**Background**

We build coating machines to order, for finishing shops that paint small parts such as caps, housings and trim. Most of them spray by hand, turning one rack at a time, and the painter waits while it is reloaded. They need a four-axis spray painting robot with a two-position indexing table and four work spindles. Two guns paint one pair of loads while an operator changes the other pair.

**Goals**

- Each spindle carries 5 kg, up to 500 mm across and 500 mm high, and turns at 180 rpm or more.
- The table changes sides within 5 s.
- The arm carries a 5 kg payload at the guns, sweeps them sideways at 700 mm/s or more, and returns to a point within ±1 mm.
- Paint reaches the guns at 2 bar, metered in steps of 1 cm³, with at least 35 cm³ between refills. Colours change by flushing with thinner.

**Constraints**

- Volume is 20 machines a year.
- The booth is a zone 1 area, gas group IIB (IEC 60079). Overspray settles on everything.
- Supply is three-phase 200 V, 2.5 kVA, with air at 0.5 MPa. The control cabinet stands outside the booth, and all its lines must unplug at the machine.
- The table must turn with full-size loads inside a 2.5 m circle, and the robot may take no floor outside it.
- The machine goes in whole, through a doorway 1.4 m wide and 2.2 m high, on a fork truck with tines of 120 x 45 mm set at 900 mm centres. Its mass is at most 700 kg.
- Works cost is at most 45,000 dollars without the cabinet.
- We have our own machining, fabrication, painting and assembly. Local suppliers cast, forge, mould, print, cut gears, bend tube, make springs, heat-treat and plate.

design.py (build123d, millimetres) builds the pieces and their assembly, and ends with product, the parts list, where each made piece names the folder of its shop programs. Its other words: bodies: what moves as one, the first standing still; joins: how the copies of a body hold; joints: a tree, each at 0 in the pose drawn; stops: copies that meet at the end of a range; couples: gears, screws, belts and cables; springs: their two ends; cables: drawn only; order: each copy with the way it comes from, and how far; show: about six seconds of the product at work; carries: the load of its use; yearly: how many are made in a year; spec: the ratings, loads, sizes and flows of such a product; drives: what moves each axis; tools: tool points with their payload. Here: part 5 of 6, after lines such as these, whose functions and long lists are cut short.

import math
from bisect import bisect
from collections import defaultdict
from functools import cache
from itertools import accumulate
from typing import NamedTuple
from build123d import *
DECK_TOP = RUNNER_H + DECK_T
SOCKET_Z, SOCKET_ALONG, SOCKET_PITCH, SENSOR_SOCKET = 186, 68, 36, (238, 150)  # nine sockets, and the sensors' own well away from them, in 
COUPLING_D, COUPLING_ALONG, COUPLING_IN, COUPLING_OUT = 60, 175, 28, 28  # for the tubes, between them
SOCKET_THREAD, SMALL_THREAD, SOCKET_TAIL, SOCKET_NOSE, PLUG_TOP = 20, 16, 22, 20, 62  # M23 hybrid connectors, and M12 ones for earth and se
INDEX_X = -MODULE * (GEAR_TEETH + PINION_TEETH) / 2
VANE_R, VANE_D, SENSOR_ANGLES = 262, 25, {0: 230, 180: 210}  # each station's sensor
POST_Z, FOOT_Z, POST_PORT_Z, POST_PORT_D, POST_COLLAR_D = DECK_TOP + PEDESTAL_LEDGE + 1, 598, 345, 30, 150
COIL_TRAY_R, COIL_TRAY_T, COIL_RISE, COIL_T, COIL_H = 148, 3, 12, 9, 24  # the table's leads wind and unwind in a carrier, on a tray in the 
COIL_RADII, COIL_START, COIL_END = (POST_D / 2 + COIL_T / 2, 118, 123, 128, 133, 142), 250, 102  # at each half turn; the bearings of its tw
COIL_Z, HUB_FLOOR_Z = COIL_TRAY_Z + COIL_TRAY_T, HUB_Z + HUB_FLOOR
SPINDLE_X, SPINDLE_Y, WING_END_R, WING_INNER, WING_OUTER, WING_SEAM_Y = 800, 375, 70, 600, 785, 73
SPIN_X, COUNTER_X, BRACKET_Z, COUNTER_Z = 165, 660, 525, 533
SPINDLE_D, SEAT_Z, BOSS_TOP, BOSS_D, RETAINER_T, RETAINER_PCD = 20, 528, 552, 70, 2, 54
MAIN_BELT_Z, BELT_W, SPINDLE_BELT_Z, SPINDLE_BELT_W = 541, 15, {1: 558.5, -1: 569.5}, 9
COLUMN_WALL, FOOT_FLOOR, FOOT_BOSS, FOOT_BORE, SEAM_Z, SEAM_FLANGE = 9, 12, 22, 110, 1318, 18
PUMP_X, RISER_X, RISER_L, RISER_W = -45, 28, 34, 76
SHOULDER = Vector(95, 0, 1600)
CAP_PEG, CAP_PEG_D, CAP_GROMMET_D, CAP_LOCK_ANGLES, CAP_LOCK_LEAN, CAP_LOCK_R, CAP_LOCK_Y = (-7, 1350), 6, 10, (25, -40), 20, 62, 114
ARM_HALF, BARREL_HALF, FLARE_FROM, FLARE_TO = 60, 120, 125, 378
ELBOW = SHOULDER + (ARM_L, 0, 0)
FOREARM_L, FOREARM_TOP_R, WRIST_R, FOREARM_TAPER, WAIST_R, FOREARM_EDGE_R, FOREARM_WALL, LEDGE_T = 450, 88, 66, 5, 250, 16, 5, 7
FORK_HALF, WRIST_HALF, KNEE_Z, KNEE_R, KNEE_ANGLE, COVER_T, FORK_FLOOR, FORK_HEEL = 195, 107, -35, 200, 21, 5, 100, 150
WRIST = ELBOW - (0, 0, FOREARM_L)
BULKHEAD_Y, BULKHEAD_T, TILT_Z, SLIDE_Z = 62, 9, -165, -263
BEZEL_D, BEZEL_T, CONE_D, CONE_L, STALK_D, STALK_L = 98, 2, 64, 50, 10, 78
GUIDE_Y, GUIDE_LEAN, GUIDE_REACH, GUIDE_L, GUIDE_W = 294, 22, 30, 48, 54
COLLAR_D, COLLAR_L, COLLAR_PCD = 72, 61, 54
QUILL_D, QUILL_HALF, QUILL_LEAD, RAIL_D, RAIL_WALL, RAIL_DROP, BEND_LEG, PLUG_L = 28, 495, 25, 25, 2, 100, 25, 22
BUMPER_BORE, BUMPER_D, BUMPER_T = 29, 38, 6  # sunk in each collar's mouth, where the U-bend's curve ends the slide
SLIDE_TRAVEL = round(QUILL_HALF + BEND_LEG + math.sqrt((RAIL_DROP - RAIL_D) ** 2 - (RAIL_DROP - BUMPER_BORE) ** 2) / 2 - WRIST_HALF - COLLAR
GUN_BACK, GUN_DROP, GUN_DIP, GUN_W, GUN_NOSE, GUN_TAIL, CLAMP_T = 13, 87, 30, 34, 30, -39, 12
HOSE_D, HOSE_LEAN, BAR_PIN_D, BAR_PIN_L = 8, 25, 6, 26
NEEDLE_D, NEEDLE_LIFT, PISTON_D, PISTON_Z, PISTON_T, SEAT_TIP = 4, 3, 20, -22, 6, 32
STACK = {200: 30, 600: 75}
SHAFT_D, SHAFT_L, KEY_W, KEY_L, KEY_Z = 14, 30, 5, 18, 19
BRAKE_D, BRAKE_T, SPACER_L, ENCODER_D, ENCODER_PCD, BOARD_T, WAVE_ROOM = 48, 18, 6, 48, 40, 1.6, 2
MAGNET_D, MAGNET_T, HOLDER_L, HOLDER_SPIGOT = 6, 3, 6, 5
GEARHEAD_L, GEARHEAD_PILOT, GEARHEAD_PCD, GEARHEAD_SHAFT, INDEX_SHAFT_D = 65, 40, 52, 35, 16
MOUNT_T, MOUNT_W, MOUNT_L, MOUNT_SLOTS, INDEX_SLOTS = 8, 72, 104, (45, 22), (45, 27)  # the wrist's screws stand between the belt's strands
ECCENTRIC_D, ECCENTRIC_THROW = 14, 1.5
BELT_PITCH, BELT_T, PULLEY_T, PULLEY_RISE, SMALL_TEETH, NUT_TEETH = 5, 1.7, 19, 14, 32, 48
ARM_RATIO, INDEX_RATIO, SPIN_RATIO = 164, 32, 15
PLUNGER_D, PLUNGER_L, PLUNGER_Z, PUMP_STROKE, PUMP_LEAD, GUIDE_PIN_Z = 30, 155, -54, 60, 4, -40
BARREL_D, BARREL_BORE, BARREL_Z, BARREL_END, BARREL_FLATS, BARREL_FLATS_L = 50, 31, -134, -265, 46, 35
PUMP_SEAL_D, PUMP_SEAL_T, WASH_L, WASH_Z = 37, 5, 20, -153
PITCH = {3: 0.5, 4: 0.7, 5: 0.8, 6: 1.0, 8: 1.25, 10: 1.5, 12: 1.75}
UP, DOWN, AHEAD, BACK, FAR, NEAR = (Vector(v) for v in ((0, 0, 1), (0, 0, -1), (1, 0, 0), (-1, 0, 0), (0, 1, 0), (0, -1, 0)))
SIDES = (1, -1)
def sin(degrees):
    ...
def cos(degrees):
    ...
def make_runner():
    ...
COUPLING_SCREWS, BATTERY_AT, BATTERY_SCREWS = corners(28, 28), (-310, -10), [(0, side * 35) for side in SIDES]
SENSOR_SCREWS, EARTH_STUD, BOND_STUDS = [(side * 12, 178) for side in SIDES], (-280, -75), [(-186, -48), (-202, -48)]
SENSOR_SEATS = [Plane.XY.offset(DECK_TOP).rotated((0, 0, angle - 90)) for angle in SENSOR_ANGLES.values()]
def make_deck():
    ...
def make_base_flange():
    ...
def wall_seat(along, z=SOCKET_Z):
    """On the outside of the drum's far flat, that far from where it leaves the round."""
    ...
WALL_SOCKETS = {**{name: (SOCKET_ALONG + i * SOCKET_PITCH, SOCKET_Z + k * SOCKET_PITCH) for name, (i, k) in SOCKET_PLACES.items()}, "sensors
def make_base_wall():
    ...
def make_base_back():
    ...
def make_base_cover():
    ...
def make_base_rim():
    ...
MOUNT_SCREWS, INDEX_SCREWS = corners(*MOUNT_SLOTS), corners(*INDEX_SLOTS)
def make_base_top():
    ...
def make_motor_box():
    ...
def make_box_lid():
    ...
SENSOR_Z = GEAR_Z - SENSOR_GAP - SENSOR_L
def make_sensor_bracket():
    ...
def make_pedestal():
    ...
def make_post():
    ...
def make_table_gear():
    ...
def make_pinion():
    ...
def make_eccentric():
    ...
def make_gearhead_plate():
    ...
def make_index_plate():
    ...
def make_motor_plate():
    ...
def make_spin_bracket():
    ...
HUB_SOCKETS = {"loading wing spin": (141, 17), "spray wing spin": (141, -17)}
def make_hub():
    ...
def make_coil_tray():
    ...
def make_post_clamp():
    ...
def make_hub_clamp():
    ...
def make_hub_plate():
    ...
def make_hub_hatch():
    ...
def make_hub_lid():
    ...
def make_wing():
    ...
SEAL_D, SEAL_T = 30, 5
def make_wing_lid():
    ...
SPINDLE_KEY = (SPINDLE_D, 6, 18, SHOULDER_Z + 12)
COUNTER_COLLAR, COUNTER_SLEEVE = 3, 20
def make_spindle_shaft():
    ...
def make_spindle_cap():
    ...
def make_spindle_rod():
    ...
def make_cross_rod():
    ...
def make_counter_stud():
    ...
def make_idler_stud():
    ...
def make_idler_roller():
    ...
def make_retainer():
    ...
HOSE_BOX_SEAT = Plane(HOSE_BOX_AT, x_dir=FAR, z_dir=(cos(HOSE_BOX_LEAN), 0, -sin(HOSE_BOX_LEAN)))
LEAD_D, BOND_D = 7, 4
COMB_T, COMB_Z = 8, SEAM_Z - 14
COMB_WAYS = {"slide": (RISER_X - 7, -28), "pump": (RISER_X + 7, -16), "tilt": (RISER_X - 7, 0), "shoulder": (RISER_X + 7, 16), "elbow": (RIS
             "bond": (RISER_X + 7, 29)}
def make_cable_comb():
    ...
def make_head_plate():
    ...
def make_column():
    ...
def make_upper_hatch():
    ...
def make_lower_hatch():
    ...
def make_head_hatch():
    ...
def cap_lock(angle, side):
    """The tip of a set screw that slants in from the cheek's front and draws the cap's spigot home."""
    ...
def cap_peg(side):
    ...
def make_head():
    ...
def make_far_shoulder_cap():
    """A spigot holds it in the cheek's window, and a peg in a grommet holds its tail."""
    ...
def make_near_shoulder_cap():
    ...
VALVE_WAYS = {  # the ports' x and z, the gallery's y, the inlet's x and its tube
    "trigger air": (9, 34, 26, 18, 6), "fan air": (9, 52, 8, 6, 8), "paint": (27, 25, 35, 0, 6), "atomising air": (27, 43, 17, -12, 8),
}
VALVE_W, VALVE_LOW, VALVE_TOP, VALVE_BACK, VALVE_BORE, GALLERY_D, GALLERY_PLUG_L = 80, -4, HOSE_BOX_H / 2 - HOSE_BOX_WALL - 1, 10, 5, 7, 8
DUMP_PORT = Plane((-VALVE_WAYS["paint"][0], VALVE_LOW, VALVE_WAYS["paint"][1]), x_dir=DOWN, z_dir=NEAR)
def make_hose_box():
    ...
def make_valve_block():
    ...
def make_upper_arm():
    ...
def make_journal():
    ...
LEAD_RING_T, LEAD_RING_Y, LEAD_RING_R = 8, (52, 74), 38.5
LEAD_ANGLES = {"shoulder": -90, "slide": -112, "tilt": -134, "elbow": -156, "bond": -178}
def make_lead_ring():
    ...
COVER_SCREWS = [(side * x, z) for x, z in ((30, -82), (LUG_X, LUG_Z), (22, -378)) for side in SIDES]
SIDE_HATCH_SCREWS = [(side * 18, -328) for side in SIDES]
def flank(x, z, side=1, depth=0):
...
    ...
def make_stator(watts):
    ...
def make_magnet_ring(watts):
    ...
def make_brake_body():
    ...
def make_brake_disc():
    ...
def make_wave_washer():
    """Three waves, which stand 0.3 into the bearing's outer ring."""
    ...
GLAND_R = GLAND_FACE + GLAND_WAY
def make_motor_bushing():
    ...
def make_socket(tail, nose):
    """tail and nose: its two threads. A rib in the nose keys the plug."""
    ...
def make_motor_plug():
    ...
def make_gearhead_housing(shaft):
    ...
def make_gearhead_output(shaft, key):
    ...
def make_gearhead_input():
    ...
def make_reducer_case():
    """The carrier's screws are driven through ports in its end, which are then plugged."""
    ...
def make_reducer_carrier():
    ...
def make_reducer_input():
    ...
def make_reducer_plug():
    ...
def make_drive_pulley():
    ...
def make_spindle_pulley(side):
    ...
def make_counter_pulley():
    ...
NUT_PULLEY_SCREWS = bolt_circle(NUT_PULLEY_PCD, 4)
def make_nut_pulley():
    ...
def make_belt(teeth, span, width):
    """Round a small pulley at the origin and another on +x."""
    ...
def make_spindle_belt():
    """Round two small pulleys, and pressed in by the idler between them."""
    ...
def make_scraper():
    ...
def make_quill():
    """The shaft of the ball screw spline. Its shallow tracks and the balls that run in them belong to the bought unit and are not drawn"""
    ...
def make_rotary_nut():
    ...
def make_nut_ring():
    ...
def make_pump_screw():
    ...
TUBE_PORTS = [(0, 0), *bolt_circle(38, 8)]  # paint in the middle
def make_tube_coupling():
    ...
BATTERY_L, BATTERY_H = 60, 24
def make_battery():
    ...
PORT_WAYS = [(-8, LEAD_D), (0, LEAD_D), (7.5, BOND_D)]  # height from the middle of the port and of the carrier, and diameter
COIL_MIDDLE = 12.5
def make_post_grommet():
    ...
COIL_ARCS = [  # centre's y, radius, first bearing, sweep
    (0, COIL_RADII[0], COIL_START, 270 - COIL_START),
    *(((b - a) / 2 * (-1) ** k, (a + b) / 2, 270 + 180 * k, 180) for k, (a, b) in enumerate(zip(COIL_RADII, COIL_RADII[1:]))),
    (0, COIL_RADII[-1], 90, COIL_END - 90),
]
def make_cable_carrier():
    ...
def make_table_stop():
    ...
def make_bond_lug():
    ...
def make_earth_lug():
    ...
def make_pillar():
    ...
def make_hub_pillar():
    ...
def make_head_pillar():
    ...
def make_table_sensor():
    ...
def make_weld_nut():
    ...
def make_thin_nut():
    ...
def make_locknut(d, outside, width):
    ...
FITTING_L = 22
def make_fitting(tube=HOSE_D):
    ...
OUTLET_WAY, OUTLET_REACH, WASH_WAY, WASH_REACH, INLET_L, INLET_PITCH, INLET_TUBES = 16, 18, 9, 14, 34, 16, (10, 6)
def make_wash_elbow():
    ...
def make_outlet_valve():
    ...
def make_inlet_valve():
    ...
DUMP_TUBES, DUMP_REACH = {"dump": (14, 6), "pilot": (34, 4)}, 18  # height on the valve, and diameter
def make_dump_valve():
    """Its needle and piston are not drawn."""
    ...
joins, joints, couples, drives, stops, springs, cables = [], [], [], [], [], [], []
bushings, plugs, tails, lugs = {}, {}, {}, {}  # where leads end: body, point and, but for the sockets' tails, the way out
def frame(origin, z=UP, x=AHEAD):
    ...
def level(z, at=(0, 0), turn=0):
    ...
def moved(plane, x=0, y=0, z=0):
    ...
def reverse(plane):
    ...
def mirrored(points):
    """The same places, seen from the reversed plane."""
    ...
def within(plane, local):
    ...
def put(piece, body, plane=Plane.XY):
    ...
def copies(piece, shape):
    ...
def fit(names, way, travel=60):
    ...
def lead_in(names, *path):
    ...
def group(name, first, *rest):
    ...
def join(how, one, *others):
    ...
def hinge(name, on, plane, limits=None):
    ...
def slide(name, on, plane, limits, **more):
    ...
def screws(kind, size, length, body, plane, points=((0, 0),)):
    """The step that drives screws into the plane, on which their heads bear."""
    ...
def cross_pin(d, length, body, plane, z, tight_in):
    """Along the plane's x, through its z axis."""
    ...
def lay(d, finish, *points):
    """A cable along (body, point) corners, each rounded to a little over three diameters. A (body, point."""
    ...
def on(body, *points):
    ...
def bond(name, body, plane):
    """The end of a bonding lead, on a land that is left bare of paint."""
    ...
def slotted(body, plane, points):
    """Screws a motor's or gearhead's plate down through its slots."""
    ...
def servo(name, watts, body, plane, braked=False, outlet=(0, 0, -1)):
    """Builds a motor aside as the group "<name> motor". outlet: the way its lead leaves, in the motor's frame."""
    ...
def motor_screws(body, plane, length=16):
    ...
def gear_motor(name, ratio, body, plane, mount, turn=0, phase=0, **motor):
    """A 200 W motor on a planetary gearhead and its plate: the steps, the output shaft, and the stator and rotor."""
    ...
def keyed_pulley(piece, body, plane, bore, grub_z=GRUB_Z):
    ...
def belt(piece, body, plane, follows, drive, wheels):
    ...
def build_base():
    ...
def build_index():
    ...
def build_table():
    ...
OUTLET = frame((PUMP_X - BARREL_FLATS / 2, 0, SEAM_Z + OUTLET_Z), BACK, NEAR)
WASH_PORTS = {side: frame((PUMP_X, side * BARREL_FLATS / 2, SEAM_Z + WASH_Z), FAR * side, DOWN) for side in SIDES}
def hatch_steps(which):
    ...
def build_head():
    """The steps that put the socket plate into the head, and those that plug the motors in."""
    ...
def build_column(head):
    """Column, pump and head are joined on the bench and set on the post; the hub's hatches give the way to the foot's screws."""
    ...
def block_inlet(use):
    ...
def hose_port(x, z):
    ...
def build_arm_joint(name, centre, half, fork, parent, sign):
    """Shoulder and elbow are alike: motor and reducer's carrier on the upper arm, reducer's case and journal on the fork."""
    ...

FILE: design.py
def build_arm(plugging):
    """The shoulder is closed last: the leads are drawn through its open bearing, laid in their rings, and then given their plugs."""
    arm, origin = put("Upper arm", "shoulder", frame(SHOULDER)), frame(SHOULDER)
    shoulder_rings, shoulder, shoulder_journal = build_arm_joint("shoulder", SHOULDER, ARM_HALF, "frame", "frame", -1)
    elbow_rings, elbow, elbow_journal = build_arm_joint("elbow", ELBOW, BARREL_HALF, "elbow", "shoulder", 1)
    lead_rings = [put("Lead ring", "shoulder", frame(SHOULDER + FAR * y, NEAR)) for y in LEAD_RING_Y]
    join("press", "Long motor case-1", *lead_rings)
    caps = []
    for side, piece in zip(SIDES, ("Far shoulder cap", "Near shoulder cap")):
        cap, grommet = put(piece, "frame", origin), put("Cap grommet", "frame", cap_peg(side))
        join("press", grommet, "Column head-1", cap)
        caps += [fit(grommet, FAR * side, 20), fit(cap, FAR * side), *({**screws("Set screw", 5, 16, "frame", cap_lock(angle, side).offset(16)), "travel": 35} for angle in CAP_LOCK_ANGLES)]
    return [group("upper arm", arm, fit(shoulder_rings, FAR), fit(elbow_rings, FAR)), fit("@upper arm", UP, 250), *shoulder,
            fit(put("Forearm", "elbow", frame(ELBOW)), DOWN, 220), *elbow, *elbow_journal, *build_wrist(),
            *(fit(ring, FAR, 100) for ring in lead_rings), *shoulder_journal, *caps, *plugging,
            *(lead_in(step["put"], step["from"] * 60, NEAR * 400) for step in hatch_steps("head"))]


def build_wrist():
    """The spline nut tilts the bar and the screw nut slides it; for a pure tilt the controller turns both."""
    def at(z, side):
        return within(frame(ELBOW), mount_frame(z, side))

    # Each plate hangs on its two upper screws until the belt is on and the eccentric has drawn it tight; then all four are locked
    upper, lower = ([(x, y) for x, y in MOUNT_SCREWS if x * way > 0] for way in (-1, 1))
    motor, _, tilt_by = gear_motor("tilt", INDEX_RATIO, "elbow", at(TILT_Z, 1), "Gearhead plate", turn=180, braked=True)
    tilt_wheel, wheel_steps = keyed_pulley("Drive pulley", "tilt output", at(TILT_Z, 1).offset(PULLEY_RISE), SHAFT_D)
    order = [{"group": "tilt drive", "steps": [*motor, *wheel_steps]}, fit("@tilt drive", FAR, 320), *slotted("elbow", at(TILT_Z, 1), upper)]
    face = at(SLIDE_Z, -1)
    motor, slide_by = servo("slide", 200, "elbow", face, braked=True)
    slide_wheel, wheel_steps = keyed_pulley("Drive pulley", "slide rotor", face.offset(PULLEY_RISE), SHAFT_D)
    order += [group("slide drive", put("Motor plate", "elbow", within(face, level(0, turn=180))), motor, fit("@slide motor", FAR), motor_screws("elbow", face), *wheel_steps),
              fit("@slide drive", NEAR, 240), *slotted("elbow", face, upper)]
    hinge("tilt", "elbow", frame(WRIST, FAR), [-90, 90])
    hinge("screw nut", "elbow", frame(WRIST, NEAR))
    slide("slide", "tilt", frame(WRIST, FAR), [-SLIDE_TRAVEL, SLIDE_TRAVEL])
    for side, body, kind, follows, drive_wheel in ((1, "tilt", "Spline", "tilt output", tilt_wheel), (-1, "screw nut", "Screw", "slide rotor", slide_wheel)):
        seat = frame(at(-FOREARM_L, side).origin, FAR * side)
        wheel, pad = put("Nut pulley", body, seat.offset(PULLEY_RISE)), at(FOREARM_DRIVES[side], side)
        pivot, (washers, locks) = moved(pad, side * MOUNT_SLOTS[0]), slotted("elbow", pad, lower)
        order += [washers, fit(put("Belt eccentric", "elbow", within(pivot, level(0, (0, -ECCENTRIC_THROW), 90))), pad.z_dir, 20),
                  screws("Screw", 4, 16, "elbow", pivot.offset(MOUNT_T + 0.5))]
        order += [fit([put(f"{kind} nut", body, seat), put("Nut bearing ring", "elbow", seat)], seat.z_dir, 110), screws("Screw", 4, 16, "elbow", seat.offset(7), NUT_SCREWS),
                  fit(wheel, seat.z_dir), screws("Screw", 4, 20, body, seat.offset(PULLEY_RISE + 14), NUT_PULLEY_SCREWS),
                  belt(f"{kind} belt", "elbow", pad.offset(PULLEY_RISE + 2), follows, body, [drive_wheel, wheel]), locks]
    quill = put("Quill", "slide", frame(WRIST, FAR))
    couples.append({"follows": "screw nut", "drive": "slide", "ratio": 360 / QUILL_LEAD, "between": ["Screw nut-1", quill], "unit": True})
    drives.append({"joint": "tilt", "by": tilt_by, "rated": 27, "peak": 60, "speed": 180, "brake": True})
    drives.append({"joint": "slide", "by": slide_by, "rated": 205, "peak": 610, "speed": 800, "brake": True, "with": "tilt"})
    return [*order, *bond("forearm", "elbow", frame(ELBOW + FOREARM_BOND, FAR, UP)), fit(quill, FAR, 700)]


def guide_frame(side):
    return frame(ELBOW + FAR * (side * GUIDE_Y), (sin(GUIDE_LEAN), 0, cos(GUIDE_LEAN)), (cos(GUIDE_LEAN), 0, -sin(GUIDE_LEAN)))

def build_cover(side):
    origin, out = frame(ELBOW, x=AHEAD * side), FAR * side

    def skin(x, z, depth=0):
        return within(origin, flank(x, z, 1, depth))

    cuff, guide = frame(skin(0, -FOREARM_L).origin, out, NEAR.cross(DOWN) * side), guide_frame(side)
    cuff = within(cuff, level(0, turn=180))
    collar, wiper, bumper = put("Collar", "elbow", cuff), put("Wiper", "elbow", cuff), put("Bumper", "elbow", cuff.offset(COLLAR_L - BUMPER_T))
    scraper = put("Scraper", "tilt", frame(cuff.offset(FELT_T + 0.2).origin, out))
    join("press", collar, wiper)  # the felt is pushed into its recess and the cover shuts it in
    join("press", collar, bumper)
    stops.append({"joint": "slide", "at": -side * SLIDE_TRAVEL, "between": [f"U-bend-{SIDES.index(side) + 1}", bumper]})
    return [
        group(f"cover {side}", put("Forearm cover", "elbow", origin), group(f"collar {side}", collar, fit(scraper, -out, 20), fit(wiper, -out, 20), fit(bumper, out, 20)), fit(f"@collar {side}", out),
              screws("Sunk screw", 4, 12, "elbow", reverse(cuff.offset(-COVER_T)), mirrored(COLLAR_SCREWS)),
              fit(put("Bezel", "elbow", skin(0, 0)), out), fit(put("Elbow cap", "elbow", skin(0, 0, -BEZEL_T)), out),
              screws("Sunk screw", 4, 16, "elbow", reverse(skin(0, 0, COVER_T)), [(16, 0), (-16, 0)]), fit(put("Stalk", "elbow", skin(0, 0, -BEZEL_T - CONE_L)), out)),
        fit(f"@cover {side}", out, 450), *(screws("Cover screw", 4, 12, "elbow", skin(x, z)) for x, z in COVER_SCREWS),
        fit(put("Forearm hatch", "elbow", origin), out, 30), *(screws("Cover screw", 4, 12, "elbow", skin(x, z)) for x, z in SIDE_HATCH_SCREWS),
        fit(put("Hose guide", "elbow", guide), out, 80), screws("Screw", 5, 20, "elbow", frame(guide.from_local_coords((STALK_D / 2 + 19.98, 0, 0)), guide.x_dir, FAR),
            [(y, 0) for y in GUIDE_SCREWS]),
    ]


def gun_frame(side):
    return within(frame(WRIST + (0, side * SPINDLE_Y, -RAIL_DROP)), GUN_AT)


def gun_port(side, use):
    return moved(within(gun_frame(side), MANIFOLD_FACE), *MANIFOLD_PORTS[use])


def build_gun(side, name):
    gun, valve = gun_frame(side), f"{name} needle"
    out, back = gun.z_dir, -gun.z_dir
    cheek_plate = frame(WRIST + (0, side * SPINDLE_Y + GUN_TOP + CLAMP_T, -RAIL_DROP), NEAR)
    body, tip, cap, spring = put("Gun body", "slide", gun), put("Fluid tip", "slide", gun), put("Gun cap", "slide", gun), put("Needle spring", "slide", gun.offset(GUN_CAP_FLOOR))
    needle, piston, clamp = put("Needle", valve, gun), put("Gun piston", valve, gun.offset(PISTON_Z)), put("Gun clamp", "slide", cheek_plate)
    front, rear = (put("Needle packing", "slide", gun.offset(z + PACKING_L / 2)) for z in (LANTERN_Z + LANTERN_L, PACKING_Z))
    gasket = put("Gun gasket", "slide", within(gun, GASKET_SEAT))
    join("press", piston, needle)
    join("clamp", clamp, "Rail-1")
    slide(valve, "slide", gun, [-NEEDLE_LIFT, 0], holds_by="load")
    stops.extend([{"joint": valve, "at": 0, "between": [needle, tip]}, {"joint": valve, "at": -NEEDLE_LIFT, "between": [piston, cap]}])
    springs.append({"copy": spring, "from": ["slide", gun.offset(GUN_CAP_FLOOR).origin], "to": [valve, gun.offset(PISTON_Z - PISTON_T).origin]})
    return [
        group(name, body, fit(tip, out, 40), fit(put("Air cap", "slide", gun), out, 40), fit(put("Ring nut", "slide", gun), out, 40),
              fit(front, back, 50), fit(put("Lantern ring", "slide", gun.offset(LANTERN_Z)), back, 50), fit(rear, back, 40), fit(put("Packing nut", "slide", gun), back, 40),
              group(valve, needle, fit(piston, back, 20), fit(put("Piston ring", valve, gun.offset(PISTON_Z - PISTON_T / 2)), back, 20)), fit(f"@{valve}", back, 80),
              fit(spring, back, 30), fit(cap, back, 30), fit(gasket, gun.x_dir, 20), fit(put("Gun manifold", "slide", gun), gun.x_dir, 20),
              screws("Screw", 3, 40, "slide", frame(gun.from_local_coords((-GUN_TOP, 0, 0)), -gun.x_dir, gun.y_dir), mirrored(MANIFOLD_SCREWS)),
              fit([put("Hose fitting", "slide", gun_port(side, use)) for use in MANIFOLD_PORTS], gun_port(side, "paint").z_dir, 20)),
        fit(clamp, FAR * side, 160), screws("Screw", 5, 20, "slide", frame(cheek_plate.from_local_coords((CLAMP_PINCH, 10, CLAMP_T / 2)))),
        fit(f"@{name}", NEAR, 40), screws("Screw", 4, 18, "slide", reverse(cheek_plate), mirrored(CLAMP_SCREWS)),
    ]


def build_bar():
    low = frame(WRIST - (0, 0, RAIL_DROP), FAR)
    rail = put("Rail", "slide", low)
    bench, ends = [*build_gun(1, "far gun"), *build_gun(-1, "near gun")], []
    for side in SIDES:
        end = frame(WRIST + FAR * (side * QUILL_HALF), x=AHEAD * side)
        bend, plug = put("U-bend", "slide", end), put("Rail plug", "slide", low.offset(side * QUILL_HALF))
        join("glue", rail, plug)  # retaining compound takes up the spigots' play; warmth frees it
        join("glue", bend, plug, "Quill-1")
        bench += [fit(plug, FAR * side, 40), cross_pin(BAR_PIN_D, BAR_PIN_L, "slide", low, side * (QUILL_HALF - PIN_IN), rail)]
        ends += [fit(bend, FAR * side, 40), *(cross_pin(BAR_PIN_D, BAR_PIN_L, "slide", axis, side * (QUILL_HALF + PIN_IN), bend) for axis in (low, frame(WRIST, FAR)))]
    return [group("gun rail", rail, *bench, ends[0], ends[1]), fit("@gun rail", FAR, 40), *ends[2:]]


WHITE, BLACK = "#ebeae4 paint", "#1d1d20 paint"
order = [*build_base(), *build_index(), *build_table()]
head_steps, head_plugs = build_head()
order += [*build_column(head_steps), *build_arm(head_plugs), *build_cover(1), *build_cover(-1), *build_bar()]


# ---------------------------------------------------------------- cables and hoses

# Supply. The cabinet (3 x 200 V, 2.5 kVA) holds the main switch, a fuse for each rail, the amplifiers, the barrier, the two-channel safety controller and the air valves, and is left out.
#   Its stop button shuts the air valves and ramps every drive down (category 1); at standstill the brakes drop and the torque goes off. All leads end at the base's sockets.
#   The loading side's light curtain stops only the index and the spindles that stand on that side, so that the arm sprays on while the operator reloads.
#   The two table sensors tell the safety controller which these are; unless just one of them sees a hole, it stops both pairs.
#   200 V servo rail, an amplifier for each motor: shoulder and elbow 4.5 A (16 A peak); tilt, slide, index, two spins and pump 1.6 A (5.9 A peak).
#   The pump's amplifier limits its thrust to 6 bar of paint.
#   24 V brake rail, 0.3 A for each of shoulder, elbow, tilt, slide and index, switched by that axis's amplifier.
#   5 V encoder rail, 0.06 A for each encoder board, held up until the axes stand still; RS-485 from each board to its axis's amplifier.
#   3.6 V battery in the base, 2.6 Ah: 5 microamperes for each board's turn counter, so the robot keeps its zero when it is unplugged. Its pair is looped from socket to socket
#   After a motor is changed: shoulder and elbow are mastered by their pins (arm level, forearm plumb), the tilt by the collar's dot, and slide and pump at their stops.
#   Each motor has one 7 mm hybrid lead, potted in its flameproof bushing: three phases and earth of 0.5 mm2, a brake pair, and five screened encoder cores.
#   It ends in a keyed M23 plug in the head or the hub, and a like lead runs on to that axis's own socket in the base; the index motor's goes there directly.
#   The earth core is bonded to the bushing
#   Two 8.2 V NAMUR inputs, through the barrier: a blue 4 mm cable to each table sensor, from a blue socket 110 from the nearest other.
#   Earth: 6 mm2 from its socket to a stud on the deck; 4 mm2 bonding leads from the deck to the table, to the upper arm and on to the forearm.
#   The column has its earth through the post's bare faces, each gun through its black, conductive hose, and each spindle through its seal's earthing lip.
# Fluids. Nine tubes end at the base's coupling; the lidded paint pot and the thinner's tank stand outside with the cabinet, each behind its own valve.
#   Paint and thinner go to the pump's inlet. To flush, the pump drives thinner through the block to the dump valve, and then through the open guns.
#   The pot is padded with 0.5 bar, under the outlet valve's 1 bar. Through 8 mm of bore that refills the barrel in 3 s, while the table indexes.
#   Two 4 mm tubes take thinner to the pump's wash chamber and back to the waste; paint in the return shows a worn seal.
#   Trigger and dump pilot air, 0.5 MPa, have a solenoid valve each; atomising and fan air, 0.05 to 0.4 MPa, have an electro-pneumatic regulator each.
CORD, EARTH, SAFE, AIR, CLEAR = "black rubber", "#8fb52e plastic", "#3f7fd0 plastic", "#7fb2dc plastic", "#e9e6dc plastic"


def into(end, straight=24):
    body, at, way = end
    return on(body, at + way * straight, at)


def out_of(end, straight=24):
    return into(end, straight)[::-1]


def from_wall(name, at=(0, 0), reach=30):
    seat = moved(wall_seat(*WALL_SOCKETS[name]), *at)
    return on("frame", seat.offset(-SOCKET_TAIL).origin, seat.offset(-SOCKET_TAIL - reach).origin)


def lane(row, y):
    """The corner at which a lead turns from its place in the pedestal's tunnel up into the post."""
    return Vector(18 - 12 * row, y, DECK_TOP + 7 + 10 * row)


def through_tunnel(start, row, y, x):
    return [*start, *on("frame", (x + y, y, lane(row, y).Z), lane(row, y))]


def from_socket(name, row, y):
    return through_tunnel(from_wall(name), row, y, -215)


def from_stud(name, y):
    body, at, _ = lugs[name]
    return [*on(body, at, (at.X, at.Y, 180), (-168, y, 180), (-138, y, lane(3, y).Z), lane(3, y))]


def up_the_column(start, beside):
    x, y, _ = start[-1][1]
    return [*start, *on("frame", (x, y, 640), (x - 40, y, 800), (x / 2 - 25, beside, 960))]


def to_comb(start, beside, name):
    x, y = COMB_WAYS[name]
    return [*up_the_column(start, beside), *on("frame", (-15, beside, 1205), (x, y, 1282)), ("frame", (x, y, COMB_Z), UP), ("frame", (x, y, COMB_Z + COMB_T), UP)]


def round_axis(centre, r, angle, y):
    return centre + (r * cos(angle), y, r * sin(angle))


def into_shoulder(start, name, bow):
    """A slack bow beside the far cheek, which takes up the shoulder's swing, and then through both rings. bow: x and z of its far end."""
    angle, x, z = LEAD_ANGLES[name], *bow
    return [*start, ("frame", (x, 97, z)), *on("shoulder", round_axis(SHOULDER, 80, angle, 97), round_axis(SHOULDER, LEAD_RING_R, angle, 97)),
            ("shoulder", round_axis(SHOULDER, LEAD_RING_R, angle, LEAD_RING_Y[0] - LEAD_RING_T), NEAR)]


def from_plug(name, z):
    """Up from the head's socket plate, and across to the far cheek."""
    _, at, _ = plugs[name]
    return on("frame", at, (at.X, at.Y, z), (at.X, 97, z))


def over_the_arch(y):
    return on("shoulder", SHOULDER + (130, y, 98), SHOULDER + (240, y, 110), SHOULDER + (340, y, 85))


def round_post(body, r, bearing, z, y=0, fall=0):
    return body, Vector(r * cos(bearing), y + r * sin(bearing), z), Vector(-sin(bearing), cos(bearing), -fall).normalized()


def coil(start, k):
    """Out of the post, down its side into the carrier, and through its pocket to the hub's clamp."""
    (rise, _), y, r = PORT_WAYS[k], (31, 23, 16.5)[k], COIL_RADII[0]
    x, _, z = start[-1][1]
    high, low = POST_PORT_Z + rise, COIL_Z + COIL_MIDDLE + rise
    pocket = [round_post("frame" if first < 450 else "index", radius, first + turn * n / count, low, middle)
              for middle, radius, first, turn in COIL_ARCS[:-1] for count in [math.ceil(turn / 30)] for n in range(count)]
    return [*start, *on("frame", (x, 24, z + 45), (0, y, 255), (0, y, high), (0, 98, high)), round_post("frame", 98, 115, high), round_post("frame", r, 170, high),
            round_post("frame", r, (170 + COIL_START) / 2, (high + low) / 2, fall=0.5), *pocket, *(round_post("index", COIL_RADII[-1], a, low) for a in (90, COIL_END))]


def lay_cables():
    lay(LEAD_D, CORD, *from_wall("index"), *on("frame", (-262, 120, 200), (INDEX_X, GLAND_R, 200)), bushings["index"][:2])
    for side, seat, corner in zip(SIDES, SENSOR_SEATS, ((-290, -150), (-300, -120))):
        x, y, _ = seat.from_local_coords((0, VANE_R))
        z = SENSOR_SOCKET[1] + 2.2 * side
        lay(4, SAFE, *from_wall("sensors", (0, 2.2 * side), 14), *on("frame", (-356, -60, z), (*corner, z), (x, y, z), (x, y, SENSOR_Z + 6)))
    x, y = EARTH_STUD
    lay(4, EARTH, *from_wall("earth"), *on("frame", (-245, 20, 195), (x + 50, -40, 195), (x + 50, y, 150), (x + 50, y, DECK_TOP + 4), (x + 16, y, DECK_TOP + 4)))
    x, y = BATTERY_AT
    lay(3, CORD, *from_wall("pump", (6, 0), 12), *on("frame", (x, 85, DECK_TOP + 18), (x, y + BATTERY_L / 2, DECK_TOP + 18)))
    for k, name in enumerate(HUB_SOCKETS):
        _, tail = tails[name]
        way = coil(from_socket(name, k, 24), k)
        lay(LEAD_D, CORD, *way, *on("index", (tail.X, tail.Y, way[-1][1].Z), tail))
        lay(LEAD_D, CORD, *out_of(plugs[name], 36), *into(bushings[name], 30))
    lay(BOND_D, EARTH, *coil(from_stud("deck to table", 24), 2), *on("index", (-44, 135, COIL_Z + 20), (-44, 128, 360), (0, 148, 372)), *into(lugs["table"], 30))
    for name, row, y, beside in (("slide", 3, 12, 26), ("pump", 0, 0, 35), ("tilt", 2, 12, 44), ("shoulder", 0, 12, 53), ("elbow", 1, 12, 71)):
        lay(LEAD_D, CORD, *to_comb(from_socket(name, row, y), beside, name), (*tails[name], UP))
    lay(LEAD_D, CORD, *out_of(plugs["pump"]), *into(bushings["pump"], 87))
    lay(LEAD_D, CORD, *into_shoulder(from_plug("shoulder", 1470), "shoulder", (120, 1470)), (*bushings["shoulder"][:2], NEAR))
    x, y = COMB_WAYS["bond"]
    rising = [*to_comb(from_stud("deck to arm", 0), 62, "bond"), *on("frame", (x, y, 1344), (x, 70, 1375), (-45, 80, 1450))]
    lay(BOND_D, EARTH, *into_shoulder(rising, "bond", (-22, 1538)), *into(lugs["shoulder"]))
    for k, (name, z, bow) in enumerate((("elbow", 1470, (-25, 1505)), ("tilt", 1479, (-2, 1518)), ("slide", 1488, (78, 1484))), 1):
        y, angle = 12 * k - 16, LEAD_ANGLES[name]
        under = [round_axis(SHOULDER, 80, a, y) for a in (angle + 35, (angle + 45) / 2, 10)]
        arm = [*into_shoulder(from_plug(name, z), name, bow), *on("shoulder", round_axis(SHOULDER, LEAD_RING_R, angle, y), *under), *over_the_arch(y)]
        if name == "elbow":
            lay(LEAD_D, CORD, *arm, *on("shoulder", ELBOW + (-70, y, 10), ELBOW + (-52, -14, -45)), *into(bushings[name], 35))
            continue
        x = 10 * (2 * k - 5)
        wrist = [*arm, *on("shoulder", ELBOW + (-55, 82, 30 + x), ELBOW + (x, 82, 10)),
                 *on("elbow", ELBOW + (x, 160, 10), ELBOW + (x + 30, 158, -80), ELBOW + (53 + x / 2.5, 140, -140 - x / 3), ELBOW + (53 + x / 2.5, 25 if name == "slide" else -90, -140 - x / 3))]
        lay(LEAD_D, CORD, *wrist, *(on("elbow", ELBOW + (50, 25, -230), ELBOW + (45, 25, SLIDE_Z - GLAND_R)) if name == "slide" else []), *into(bushings[name], 36))
    lay(BOND_D, EARTH, *out_of(lugs["elbow"]), *on("shoulder", ELBOW + (-40, 76, -9), ELBOW + (0, 76, -6)),
        *on("elbow", ELBOW + (0, 160, -6), ELBOW + (20, 150, -90), ELBOW + (36, 130, -160)), *into(lugs["forearm"], 44))


def lay_tubes():
    def from_coupling(port, row, y, reach=30):
        seat = moved(wall_seat(COUPLING_ALONG), *TUBE_PORTS[port])
        return through_tunnel(on("frame", seat.offset(-COUPLING_IN).origin, seat.offset(-COUPLING_IN - reach).origin), row, y, -240)

    def to_box(end, behind):
        """Up behind the hose box, and through the column's window."""
        x, y, _ = HOSE_BOX_SEAT.to_local_coords(end)
        corner = HOSE_BOX_SEAT.from_local_coords((x, y, -behind))
        return on("frame", (corner.X - 5, x, 1060), corner, end)

    ends = {use: block_inlet(use).offset(FITTING_L - 8).origin for use in VALVE_WAYS}
    ends.update({use: within(HOSE_BOX_SEAT, DUMP_PORT).from_local_coords((DUMP_REACH, 0, z)) for use, (z, _) in DUMP_TUBES.items()})
    for port, (side, d) in enumerate(zip(SIDES, INLET_TUBES)):  # paint and thinner
        x, z = PUMP_X - side * INLET_PITCH / 2, SEAM_Z + BARREL_END - INLET_L
        lay(d, CLEAR, *up_the_column(from_coupling(port, 3 - port, -12), -6)[:-1], *on("frame", (x, 0, z - 60), (x, 0, z)))
    feeds = [("atomising air", 8, AIR, 0, -24, 44), ("fan air", 8, AIR, 0, -12, 44), ("trigger air", 6, AIR, 1, -12, 44), ("pilot", 4, AIR, 1, -24, 32), ("dump", 6, CLEAR, 2, -24, 42)]
    for port, (use, d, finish, row, y, behind) in enumerate(feeds, 2):
        lay(d, finish, *up_the_column(from_coupling(port, row, y), ends[use].Y - 4), *to_box(ends[use], behind))
    for port, row, seat in zip((7, 8), (1, 2), WASH_PORTS.values()):
        end = seat.from_local_coords((WASH_REACH, 0, WASH_WAY))
        lay(4, CLEAR, *up_the_column(from_coupling(port, row, 0), end.Y), *on("frame", end + DOWN * 100, end))
    start, end = OUTLET.from_local_coords((OUTLET_REACH, 0, OUTLET_WAY)), to_box(ends["paint"], 46)
    lay(6, CLEAR, *on("frame", start, start + NEAR * 30, (-25, -50, 1180), (-2, -22, 1202)), *end[1:])


HOSES = {"trigger air": AIR, "fan air": "#1d1d20 plastic", "paint": "#c9622e plastic", "atomising air": "#c9bd2e plastic"}


def lay_hoses():
    """The hoses slide in their guides: the arch holds the slack for the raised arm and the bar's whole slide together."""
    for side in SIDES:
        guide = guide_frame(side)
        for k, (use, finish) in enumerate(HOSES.items()):
            x, z, *_ = VALVE_WAYS[use]
            start, end, fan = hose_port(side * x, z), gun_port(side, use), k - 1.5
            way = Vector(-GUIDE_REACH, side * GUIDE_WAYS[k][1], GUIDE_LOW)
            cables.append({"d": HOSE_D, "finish": finish, "through": [
                ["frame", start.offset(FITTING_L - 8).origin, start.z_dir],
                ["frame", start.offset(FITTING_L + 12).origin, start.z_dir],
                ["frame", (152 - 3 * fan, side * (106 + 9 * fan), 1483), (0.44, side * 0.3, 0.85)],
                ["shoulder", (460 + 8 * fan, side * (212 + 10 * fan), 1894 + 8 * fan), (0.86, side * 0.43, 0.28)],
                ["elbow", guide.from_local_coords(way + UP * (GUIDE_L + 5)), -guide.z_dir],
                ["elbow", guide.from_local_coords(way + DOWN * 5), -guide.z_dir],
                ["elbow", (452, side * (312 + 11 * fan), 1370), (-0.03, side * 0.17, -1)],
                ["slide", end.offset(FITTING_L + 12).origin, -end.z_dir],
                ["slide", end.offset(FITTING_L - 8).origin, -end.z_dir]]})


lay_cables()
lay_tubes()
lay_hoses()

if __name__ == "__main__":
    assembly = Compound(children=[
        *copies("Runner", make_runner()),  # Runner
        *copies("Deck", make_deck()),  # Deck
        *copies("Base flange", make_base_flange()),  # Base flange
        *copies("Base wall", make_base_wall()),  # Base wall
        *copies("Base back", make_base_back()),  # Base back
        *copies("Base cover", make_base_cover()),  # Base cover
        *copies("Base rim", make_base_rim()),  # Base rim
        *copies("Base top", make_base_top()),  # Base top
        *copies("Motor box", make_motor_box()),  # Motor box
        *copies("Motor box lid", make_box_lid()),  # Motor box lid
        *copies("Sensor bracket", make_sensor_bracket()),  # Sensor bracket
        *copies("Pedestal", make_pedestal()),  # Pedestal
        *copies("Post", make_post()),  # Post
        *copies("Table gear", make_table_gear()),  # Table gear
        *copies("Pinion", make_pinion()),  # Pinion
        *copies("Gearhead plate", make_gearhead_plate()),  # Gearhead plate
        *copies("Index plate", make_index_plate()),  # Index plate
        *copies("Motor plate", make_motor_plate()),  # Motor plate
        *copies("Belt eccentric", make_eccentric()),  # Belt eccentric
        *copies("Spin bracket", make_spin_bracket()),  # Spin bracket
        *copies("Hub", make_hub()),  # Hub
        *copies("Coil tray", make_coil_tray()),  # Coil tray
        *copies("Post clamp", make_post_clamp()),  # Post clamp
        *copies("Hub clamp", make_hub_clamp()),  # Hub clamp
        *copies("Hub socket plate", make_hub_plate()),  # Hub socket plate
        *copies("Hub hatch", make_hub_hatch()),  # Hub hatch
        *copies("Hub lid", make_hub_lid()),  # Hub lid
        *copies("Wing", make_wing()),  # Wing
        *copies("Wing lid", make_wing_lid()),  # Wing lid
        *copies("Spindle shaft", make_spindle_shaft()),  # Spindle shaft
        *copies("Spindle cap", make_spindle_cap()),  # Spindle cap
        *copies("Spindle rod", make_spindle_rod()),  # Spindle rod
        *copies("Cross rod", make_cross_rod()),  # Cross rod
        *copies("Counter stud", make_counter_stud()),  # Counter stud
        *copies("Idler stud", make_idler_stud()),  # Idler stud
        *copies("Idler roller", make_idler_roller()),  # Idler roller
        *copies("Bearing retainer", make_retainer()),  # Bearing retainer
        *copies("Column", make_column()),  # Column
        *copies("Cable comb", make_cable_comb()),  # Cable comb
        *copies("Head socket plate", make_head_plate()),  # Head socket plate
        *copies("Upper hatch", make_upper_hatch()),  # Upper hatch
        *copies("Lower hatch", make_lower_hatch()),  # Lower hatch
        *copies("Column head", make_head()),  # Column head
        *copies("Head hatch", make_head_hatch()),  # Head hatch
        *copies("Far shoulder cap", make_far_shoulder_cap()),  # Far shoulder cap
        *copies("Near shoulder cap", make_near_shoulder_cap()),  # Near shoulder cap
        *copies("Hose box", make_hose_box()),  # Hose box
        *copies("Valve block", make_valve_block()),  # Valve block
        *copies("Upper arm", make_upper_arm()),  # Upper arm
        *copies("Journal", make_journal()),  # Journal
        *copies("Lead ring", make_lead_ring()),  # Lead ring
        *copies("Forearm", make_forearm()),  # Forearm
        *copies("Forearm cover", make_forearm_cover()),  # Forearm cover
        *copies("Forearm hatch", make_forearm_hatch()),  # Forearm hatch
        *copies("Bezel", make_bezel()),  # Bezel
        *copies("Elbow cap", make_elbow_cap()),  # Elbow cap
        *copies("Stalk", make_stalk()),  # Stalk
        *copies("Collar", make_collar()),  # Collar
        *copies("Hose guide", make_hose_guide()),  # Hose guide
        *copies("Rail", make_rail()),  # Rail
        *copies("U-bend", make_u_bend()),  # U-bend
        *copies("Rail plug", make_rail_plug()),  # Rail plug
        *copies("Gun body", make_gun_body()),  # Gun body
        *copies("Fluid tip", make_fluid_tip()),  # Fluid tip
        *copies("Air cap", make_air_cap()),  # Air cap
        *copies("Ring nut", make_ring_nut()),  # Ring nut
        *copies("Lantern ring", make_lantern_ring()),  # Lantern ring
        *copies("Packing nut", make_packing_nut()),  # Packing nut
        *copies("Gun gasket", make_gun_gasket()),  # Gun gasket
        *copies("Needle", make_needle()),  # Needle
        *copies("Gun piston", make_piston()),  # Gun piston
        *copies("Gun cap", make_gun_cap()),  # Gun cap
        *copies("Needle spring", make_needle_spring()),  # Needle spring
        *copies("Gun manifold", make_manifold()),  # Gun manifold
        *copies("Gun clamp", make_gun_clamp()),  # Gun clamp
        *copies("Short motor case", make_short_motor_case()),  # Short motor case
        *copies("Long motor case", make_long_motor_case()),  # Long motor case
        *copies("Short motor shaft", make_short_motor_shaft()),  # Short motor shaft
        *copies("Long motor shaft", make_long_motor_shaft()),  # Long motor shaft
        *copies("Motor shield", make_shield()),  # Motor shield
        *copies("Motor cap", make_motor_cap()),  # Motor cap
        *copies("Magnet holder", make_magnet_holder()),  # Magnet holder
        *copies("Encoder board", make_encoder_board()),  # Encoder board
        *copies("Pump body", make_pump_body()),  # Pump body
        *copies("Plunger", make_plunger()),  # Plunger
        *copies("Pump barrel", make_barrel()),  # Pump barrel
        *copies("Wash ring", make_wash_ring()),  # Wash ring
        *copies("Thrust ring", make_thrust_ring()),  # Thrust ring
        *copies("Slewing ring inner", make_slewing_inner()),  # Slewing ring inner
        *copies("Slewing ring outer", make_slewing_outer()),  # Slewing ring outer
        *copies("Bearing 6001 inner ring", make_inner_ring(6001)),  # Bearing 6001 inner ring
        *copies("Bearing 6001 outer ring", make_outer_ring(6001)),  # Bearing 6001 outer ring
        *copies("Bearing 6002 inner ring", make_inner_ring(6002)),  # Bearing 6002 inner ring
        *copies("Bearing 6002 outer ring", make_outer_ring(6002)),  # Bearing 6002 outer ring
        *copies("Bearing 6005 inner ring", make_inner_ring(6005)),  # Bearing 6005 inner ring
        *copies("Bearing 6005 outer ring", make_outer_ring(6005)),  # Bearing 6005 outer ring
        *copies("Bearing 7004 inner ring", make_inner_ring(7004)),  # Bearing 7004 inner ring
        *copies("Bearing 7004 outer ring", make_outer_ring(7004)),  # Bearing 7004 outer ring
        *copies("Bearing 6820 inner ring", make_inner_ring(6820)),  # Bearing 6820 inner ring
        *copies("Bearing 6820 outer ring", make_outer_ring(6820)),  # Bearing 6820 outer ring
        *copies("Stator 200 W", make_stator(200)),  # Stator 200 W
        *copies("Stator 600 W", make_stator(600)),  # Stator 600 W
        *copies("Rotor magnets 200 W", make_magnet_ring(200)),  # Rotor magnets 200 W
        *copies("Rotor magnets 600 W", make_magnet_ring(600)),  # Rotor magnets 600 W
        *copies("Encoder magnet", make_dowel(MAGNET_D, MAGNET_T)),  # Encoder magnet
        *copies("Brake body", make_brake_body()),  # Brake body
        *copies("Brake disc", make_brake_disc()),  # Brake disc
        *copies("Motor key", make_key(*MOTOR_KEY)),  # Motor key
        *copies("Spindle key", make_key(*SPINDLE_KEY)),  # Spindle key
        *copies("Wave washer", make_wave_washer()),  # Wave washer
        *copies("Motor bushing", make_motor_bushing()),  # Motor bushing
        *copies("Motor plug", make_motor_plug()),  # Motor plug
        *copies("Spacer 6", make_ring(3.2, 6, SPACER_L)),  # Spacer 6
        *copies("Spacer 24", make_ring(3.2, 6, SPACER_L + BRAKE_T)),  # Spacer 24
        *copies("Index gearhead housing", make_gearhead_housing(INDEX_SHAFT_D)),  # Index gearhead housing
        *copies("Index gearhead output", make_gearhead_output(INDEX_SHAFT_D, 22)),  # Index gearhead output
        *copies("Index gearhead input", make_gearhead_input()),  # Index gearhead input
        *copies("Gearhead 32 housing", make_gearhead_housing(SHAFT_D)),  # Gearhead 32 housing
        *copies("Gearhead 32 output", make_gearhead_output(SHAFT_D, KEY_L)),  # Gearhead 32 output
        *copies("Gearhead 32 input", make_gearhead_input()),  # Gearhead 32 input
        *copies("Gearhead 15 housing", make_gearhead_housing(SHAFT_D)),  # Gearhead 15 housing
        *copies("Gearhead 15 output", make_gearhead_output(SHAFT_D, KEY_L)),  # Gearhead 15 output
        *copies("Gearhead 15 input", make_gearhead_input()),  # Gearhead 15 input
        *copies("Reducer case", make_reducer_case()),  # Reducer case
        *copies("Reducer carrier", make_reducer_carrier()),  # Reducer carrier
        *copies("Reducer input", make_reducer_input()),  # Reducer input
        *copies("Reducer plug", make_reducer_plug()),  # Reducer plug
        *copies("Drive pulley", make_drive_pulley()),  # Drive pulley
        *copies("Low spindle pulley", make_spindle_pulley(1)),  # Low spindle pulley
        *copies("High spindle pulley", make_spindle_pulley(-1)),  # High spindle pulley
        *copies("Counter pulley", make_counter_pulley()),  # Counter pulley
        *copies("Counter sleeve", make_ring(15.1, 20, COUNTER_SLEEVE, 0.3)),  # Counter sleeve
        *copies("Nut pulley", make_nut_pulley()),  # Nut pulley

        *copies("Main belt", make_belt(SMALL_TEETH, COUNTER_X - SPIN_X, BELT_W)),  # Main belt
        *copies("Spindle belt", make_spindle_belt()),  # Spindle belt
        *copies("Spline belt", make_belt(NUT_TEETH, FOREARM_L + TILT_Z, BELT_W)),  # Spline belt
        *copies("Screw belt", make_belt(NUT_TEETH, FOREARM_L + SLIDE_Z, BELT_W)),  # Screw belt
        *copies("Quill", make_quill()),  # Quill
        *copies("Spline nut", make_rotary_nut()),  # Spline nut
        *copies("Screw nut", make_rotary_nut()),  # Screw nut
        *copies("Nut bearing ring", make_nut_ring()),  # Nut bearing ring
        *copies("Wiper", make_ring(QUILL_D - 1, WIPER_D, FELT_T)),  # Wiper
        *copies("Scraper", make_scraper()),  # Scraper
        *copies("Bumper", make_ring(BUMPER_BORE, BUMPER_D + 0.4, BUMPER_T)),  # Bumper
        *copies("Cap grommet", make_ring(CAP_PEG_D - 0.4, CAP_GROMMET_D + 0.4, 6, 0.3)),  # Cap grommet
        *copies("Spindle seal", make_ring(SPINDLE_D, SEAL_D, SEAL_T, 0.3)),  # Spindle seal
        *copies("Spindle locknut", make_locknut(SPINDLE_D, 32, 6)),  # Spindle locknut
        *copies("Pump locknut", make_locknut(25, 38, 7)),  # Pump locknut
        *copies("Washer M5", make_ring(5.3, 10, 1)),  # Washer M5
        *copies("Washer 18", make_ring(6.4, 18, 1.6)),  # Washer 18
        *copies("Thick washer", make_ring(6.4, 17, 3)),  # Thick washer
        *copies("Box pillar", make_pillar()),  # Box pillar
        *copies("Hub pillar", make_hub_pillar()),  # Hub pillar
        *copies("Head pillar", make_head_pillar()),  # Head pillar
        *copies("Motor socket", make_socket(SOCKET_THREAD, 23)),  # Motor socket
        *copies("Supply socket", make_socket(SOCKET_THREAD, 23)),  # Supply socket
        *copies("Earth socket", make_socket(SMALL_THREAD, 12)),  # Earth socket
        *copies("Sensor socket", make_socket(SMALL_THREAD, 12)),  # Sensor socket
        *copies("Battery", make_battery()),  # Battery
        *copies("Tube coupling", make_tube_coupling()),  # Tube coupling
        *copies("Table stop", make_table_stop()),  # Table stop
        *copies("Earth lug", make_earth_lug()),  # Earth lug
        *copies("Toothed washer", make_ring(6.4, 11, 0.7)),  # Toothed washer
        *copies("Bond lug", make_bond_lug()),  # Bond lug
        *copies("Bond washer", make_ring(4.3, 8, 0.5)),  # Bond washer
        *copies("Post grommet", make_post_grommet()),  # Post grommet
        *copies("Cable carrier", make_cable_carrier()),  # Cable carrier
        *copies("Tray spacer", make_ring(4.3, 8, COIL_RISE)),  # Tray spacer
        *copies("Table sensor", make_table_sensor()),  # Table sensor
        *copies("Sensor nut", make_thin_nut()),  # Sensor nut
        *copies("Weld nut", make_weld_nut()),  # Weld nut
        *copies("Pump screw", make_pump_screw()),  # Pump screw
        *copies("Pump nut", make_ring(12.06, 22, 30, 0.6)),  # Pump nut
        *copies("Plunger seal", make_ring(PLUNGER_D, PUMP_SEAL_D, PUMP_SEAL_T, 0.3)),  # Plunger seal
        *copies("Outlet valve", make_outlet_valve()),  # Outlet valve
        *copies("Wash elbow", make_wash_elbow()),  # Wash elbow
        *copies("Inlet valve", make_inlet_valve()),  # Inlet valve
        *copies("Dump valve", make_dump_valve()),  # Dump valve
        *copies("Gallery plug", make_set_screw(8, GALLERY_PLUG_L)),  # Gallery plug
        *copies("Tube fitting", make_fitting(6)),  # Tube fitting
        *copies("Hose fitting", make_fitting()),  # Hose fitting
        *copies("Needle packing", make_o_ring(4, 1.5)),  # Needle packing
        *copies("Piston ring", make_o_ring(17, 1.5)),  # Piston ring
        *copies("Button screw M3x12", make_button_screw(3, 12)),  # Button screw M3x12
        *copies("Button screw M3x30", make_button_screw(3, 30)),  # Button screw M3x30
        *copies("Button screw M4x10", make_button_screw(4, 10)),  # Button screw M4x10
        *copies("Button screw M5x10", make_button_screw(5, 10)),  # Button screw M5x10
        *copies("Button screw M5x25", make_button_screw(5, 25)),  # Button screw M5x25
        *copies("Cover screw M3x10", make_sunk_screw(3, 10)),  # Cover screw M3x10
        *copies("Cover screw M3x12", make_sunk_screw(3, 12)),  # Cover screw M3x12
        *copies("Cover screw M4x8", make_sunk_screw(4, 8)),  # Cover screw M4x8
        *copies("Cover screw M4x12", make_sunk_screw(4, 12)),  # Cover screw M4x12
        *copies("Cover screw M4x16", make_sunk_screw(4, 16)),  # Cover screw M4x16
        *copies("Cover screw M6x25", make_sunk_screw(6, 25)),  # Cover screw M6x25
        *copies("Diamond pin 8x24", make_diamond_pin(8, 24)),  # Diamond pin 8x24
        *copies("Dowel 6x24", make_dowel(6, 24)),  # Dowel 6x24
        *copies("Dowel 8x24", make_dowel(8, 24)),  # Dowel 8x24
        *copies("Dowel 8x36", make_dowel(8, 36)),  # Dowel 8x36
        *copies("Hatch screw M4x16", make_cap_screw(4, 16)),  # Hatch screw M4x16
        *copies("Hatch screw M4x25", make_cap_screw(4, 25)),  # Hatch screw M4x25
        *copies("Screw M3x25", make_cap_screw(3, 25)),  # Screw M3x25
        *copies("Screw M3x40", make_cap_screw(3, 40)),  # Screw M3x40
        *copies("Screw M4x8", make_cap_screw(4, 8)),  # Screw M4x8
        *copies("Screw M4x12", make_cap_screw(4, 12)),  # Screw M4x12
        *copies("Screw M4x16", make_cap_screw(4, 16)),  # Screw M4x16
        *copies("Screw M4x18", make_cap_screw(4, 18)),  # Screw M4x18
        *copies("Screw M4x20", make_cap_screw(4, 20)),  # Screw M4x20
        *copies("Screw M4x25", make_cap_screw(4, 25)),  # Screw M4x25
        *copies("Screw M5x6", make_cap_screw(5, 6)),  # Screw M5x6
        *copies("Screw M5x12", make_cap_screw(5, 12)),  # Screw M5x12
        *copies("Screw M5x16", make_cap_screw(5, 16)),  # Screw M5x16
        *copies("Screw M5x20", make_cap_screw(5, 20)),  # Screw M5x20
        *copies("Screw M5x25", make_cap_screw(5, 25)),  # Screw M5x25
        *copies("Screw M5x30", make_cap_screw(5, 30)),  # Screw M5x30
        *copies("Screw M5x70", make_cap_screw(5, 70)),  # Screw M5x70
        *copies("Screw M6x12", make_cap_screw(6, 12)),  # Screw M6x12
        *copies("Screw M6x25", make_cap_screw(6, 25)),  # Screw M6x25
        *copies("Screw M8x20", make_cap_screw(8, 20)),  # Screw M8x20
        *copies("Screw M8x30", make_cap_screw(8, 30)),  # Screw M8x30
        *copies("Screw M8x40", make_cap_screw(8, 40)),  # Screw M8x40
        *copies("Screw M8x60", make_cap_screw(8, 60)),  # Screw M8x60
        *copies("Screw M10x35", make_cap_screw(10, 35)),  # Screw M10x35
        *copies("Screw M10x40", make_cap_screw(10, 40)),  # Screw M10x40
        *copies("Screw M10x70", make_cap_screw(10, 70)),  # Screw M10x70
        *copies("Screw M12x14", make_cap_screw(12, 14)),  # Screw M12x14
        *copies("Screw M12x20", make_cap_screw(12, 20)),  # Screw M12x20
        *copies("Screw M12x35", make_cap_screw(12, 35)),  # Screw M12x35
        *copies("Set screw M4x10", make_set_screw(4, 10)),  # Set screw M4x10
        *copies("Set screw M5x16", make_set_screw(5, 16)),  # Set screw M5x16
        *copies("Spring pin 4x20", make_spring_pin(4, 20)),  # Spring pin 4x20
        *copies("Spring pin 6x26", make_spring_pin(BAR_PIN_D, BAR_PIN_L)),  # Spring pin 6x26
        *copies("Sunk screw M4x12", make_sunk_screw(4, 12)),  # Sunk screw M4x12
        *copies("Sunk screw M4x16", make_sunk_screw(4, 16)),  # Sunk screw M4x16
        *copies("Sunk screw M4x25", make_sunk_screw(4, 25)),  # Sunk screw M4x25
        *copies("Sunk screw M5x25", make_sunk_screw(5, 25)),  # Sunk screw M5x25
    ])


def made(folder, material, finish=None, **more):
    return {"folder": folder, "material": material, **({"finish": finish} if finish else {}), **more}


def bought(name, material, grams, finish=None, *threads):
    return {"bought": name, "material": material, "grams": grams, **({"finish": finish} if finish else {}), **({"threads": list(threads)} if threads else {})}


def thread(d, pitch, start, end, male=False):
    return {"male": male, "d": d, "pitch": pitch, "from": start, "to": end}


def axial(d, pitch, z0, z1, male=False):
    return thread(d, pitch, (0, 0, z0), (0, 0, z1), male)


def threads_at(points, d, z0, z1):
    return [thread(d, PITCH[d], (*p, z0), (*p, z1)) for p in points]


STEEL, C45, IRON, STAINLESS, FREE_STAINLESS = "mild steel S235", "steel C45", "cast iron", "stainless steel 304", "stainless steel 303"
CAST, BAR, SHEET = "aluminium A356", "aluminium 6061-T6", "aluminium 5052-H32"
REDUCER = "cycloidal reducer size 25, 164:1, 277 N m at 10 rpm, with main bearings, sealed at input and output and greased for life"
QUILL = "hollow ball screw spline 28 x 25, black chromed under a non-stick fluororesin coat, with rotary screw and spline nuts, helical wipers and profiled scrapers"
SLEWING = "crossed roller ring RU228G, 160 x 295 x 35, sealed"
GEARHEADS = {
    "Index gearhead": f"planetary gearbox size 60, {INDEX_RATIO}:1, 44 N m, 88 N m at an emergency stop, 16 mm shaft on taper roller bearings for 3200 N",
    **{f"Gearhead {ratio}": f"planetary gearbox size 60, {ratio}:1, 44 N m" for ratio in (INDEX_RATIO, SPIN_RATIO)},
}
BRAKE = "spring-applied brake 24 V 7 W, 2.4 N m, 48 across, with two M3 for an encoder"
HYBRID = "explosion-proof keyed M23 hybrid {}, 630 V 20 A: 3 phases and earth, 2 brake and 5 screened encoder contacts"
PUMP_SCREW = "ball screw 12 x 4 with keyed socket end, bearing seat 25 and thread M25 x 1.5"

MADE = {
    "Runner": made("runner", STEEL, BLACK),
    "Deck": made("deck", STEEL, BLACK),
    "Base flange": made("base_flange", STEEL, WHITE),
    "Base wall": made("base_wall", STEEL, WHITE),
    "Base back": made("base_back", STEEL, WHITE),
    "Base cover": made("base_cover", STEEL, WHITE),
    "Base rim": made("base_rim", STEEL, WHITE),
    "Base top": made("base_top", STEEL, WHITE),
    "Motor box": made("motor_box", STEEL, WHITE),
    "Motor box lid": made("motor_box_lid", STEEL, WHITE),
    "Sensor bracket": made("sensor_bracket", STEEL, "zinc steel"),
    "Pedestal": made("pedestal", IRON, "grey paint"),
    "Post": made("post", IRON, "dark grey paint"),
    "Table gear": made("table_gear", C45, "blackened steel"),
    "Pinion": made("pinion", "alloy steel 42CrMo4", "blackened steel"),
    "Gearhead plate": made("gearhead_plate", BAR),
    "Index plate": made("index_plate", BAR),
    "Motor plate": made("motor_plate", BAR),
    "Belt eccentric": made("belt_eccentric", FREE_STAINLESS),
    "Spin bracket": made("spin_bracket", BAR),
    "Hub": made("hub", CAST, WHITE),
    "Coil tray": made("coil_tray", STAINLESS),
    "Post clamp": made("post_clamp", BAR),
    "Hub clamp": made("hub_clamp", "PA12"),
    "Hub socket plate": made("hub_socket_plate", SHEET),
    "Hub hatch": made("hub_hatch", SHEET, WHITE),
    "Hub lid": made("hub_lid", BAR, WHITE),
    "Wing": made("wing", CAST, WHITE),
    "Wing lid": made("wing_lid", BAR, WHITE),
    "Spindle shaft": made("spindle_shaft", "stainless steel 420"),
    "Spindle cap": made("spindle_cap", FREE_STAINLESS, "chrome"),
    "Spindle rod": made("spindle_rod", "stainless steel 420", "chrome"),
    "Cross rod": made("cross_rod", "stainless spring steel 301"),
    "Counter stud": made("counter_stud", FREE_STAINLESS),
    "Idler stud": made("idler_stud", FREE_STAINLESS),
    "Idler roller": made("idler_roller", BAR),
    "Bearing retainer": made("bearing_retainer", STAINLESS),
    "Column": made("column", CAST, WHITE),
    "Cable comb": made("cable_comb", "rubber NBR", "black rubber"),
    "Head socket plate": made("head_socket_plate", SHEET),
    "Upper hatch": made("upper_hatch", "PA12", WHITE),
    "Lower hatch": made("lower_hatch", "PA12", WHITE),
    "Column head": made("column_head", CAST, WHITE),
    "Head hatch": made("head_hatch", "PA12", WHITE),
    "Far shoulder cap": made("far_shoulder_cap", "PA12", WHITE),
    "Near shoulder cap": made("near_shoulder_cap", "PA12", WHITE),
    "Hose box": made("hose_box", BAR, WHITE),
    "Valve block": made("valve_block", BAR),
    "Upper arm": made("upper_arm", CAST, WHITE),
    "Journal": made("journal", "aluminium 7075-T6"),
    "Lead ring": made("lead_ring", "rubber NBR", "black rubber"),
    "Forearm": made("forearm", CAST, WHITE),
    "Forearm cover": made("forearm_cover", SHEET, WHITE),
    "Forearm hatch": made("forearm_hatch", "PA12", WHITE),
    "Bezel": made("bezel", SHEET, "#c9c9c6 paint"),
    "Elbow cap": made("elbow_cap", BAR, "#6e1820 paint", threads=[axial(8, 1.25, CONE_L, CONE_L - 16)]),
    "Stalk": made("stalk", FREE_STAINLESS, threads=[axial(*STALK_THREAD)]),
    "Collar": made("collar", BAR, "chrome"),
    "Hose guide": made("hose_guide", "acetal (POM)", "white plastic"),
    "Rail": made("rail", BAR, "chrome"),
    "U-bend": made("u_bend", BAR, "chrome"),
    "Rail plug": made("rail_plug", BAR),
    "Gun body": made("gun_body", BAR, "chrome", threads=[axial(*NOSE_THREAD), axial(10, 1, AIR_FLOOR, AIR_FLOOR - 8), axial(*TAIL_THREAD), axial(*PACKING_THREAD)]),
    "Fluid tip": made("fluid_tip", FREE_STAINLESS, threads=[axial(*TIP_THREAD)]),
    "Air cap": made("air_cap", BAR, "chrome"),
    "Ring nut": made("ring_nut", BAR, "chrome", threads=[axial(*RING_NUT_THREAD)]),
    "Lantern ring": made("lantern_ring", "brass C360"),
    "Packing nut": made("packing_nut", "brass C360", threads=[axial(*PACKING_NUT_THREAD)]),
    "Gun gasket": made("gun_gasket", "PTFE", "white plastic", flexible=True),
    "Needle": made("needle", FREE_STAINLESS),
    "Gun piston": made("gun_piston", "brass C360"),
    "Gun cap": made("gun_cap", BAR, "chrome", threads=[axial(*GUN_CAP_THREAD)]),
    "Needle spring": made("needle_spring", STAINLESS),
    "Gun manifold": made("gun_manifold", BAR, BLACK),
    "Gun clamp": made("gun_clamp", BAR),
    **{f"{size} motor case": made(f"{size.lower()}_motor_case", BAR, BLACK, threads=[axial(*case_thread(watts))]) for size, watts in (("Short", 200), ("Long", 600))},
    **{f"{size} motor shaft": made(f"{size.lower()}_motor_shaft", C45) for size in ("Short", "Long")},
    "Motor shield": made("motor_shield", BAR),
    "Motor cap": made("motor_cap", BAR, BLACK, threads=[axial(*MOTOR_CAP_THREAD)]),
    "Magnet holder": made("magnet_holder", "brass C360"),
    "Encoder board": made("encoder_board", "FR4"),
    "Pump body": made("pump_body", BAR, threads=[axial(*PUMP_THREAD)]),
    "Plunger": made("plunger", "stainless steel 316"),
    "Pump barrel": made("pump_barrel", "stainless steel 316", threads=[axial(*BARREL_THREAD)]),
    "Wash ring": made("wash_ring", "acetal (POM)", "white plastic"),
    "Thrust ring": made("thrust_ring", BAR),
}

BOUGHT = {
    "Slewing ring inner": bought(SLEWING, "steel", 5200),
    "Slewing ring outer": bought(SLEWING, "steel", 6200),
    **{f"Bearing {number} {ring} ring": {"bought": f"BEARING {number}"} for number in (6001, 6002, 6005) for ring in ("inner", "outer")},
    **{f"Bearing 7004 {ring} ring": bought("angular contact ball bearing 7004 A, 20 x 42 x 12, matched, greased", "steel", 34) for ring in ("inner", "outer")},
    **{f"Bearing 6820 {ring} ring": bought("ball bearing 6820-2RS, 100 x 125 x 13", "steel", 155) for ring in ("inner", "outer")},
    **{f"Stator {watts} W": bought(f"frameless servo motor {watts} W, 200 V, 3000 rpm, with thermal protector", "steel", 11 * stack, "copper") for watts, stack in STACK.items()},
    **{f"Rotor magnets {watts} W": bought(f"frameless servo motor {watts} W, 200 V, 3000 rpm, with thermal protector", "steel", 4 * stack) for watts, stack in STACK.items()},
    "Encoder magnet": bought("encoder magnet 6 x 3, NdFeB, diametrically magnetised", "steel", 0.6),
    "Brake body": bought(BRAKE, "steel", 180, "blackened steel", *threads_at(ENCODER_SCREWS, 3, -BRAKE_T, 6 - BRAKE_T)),
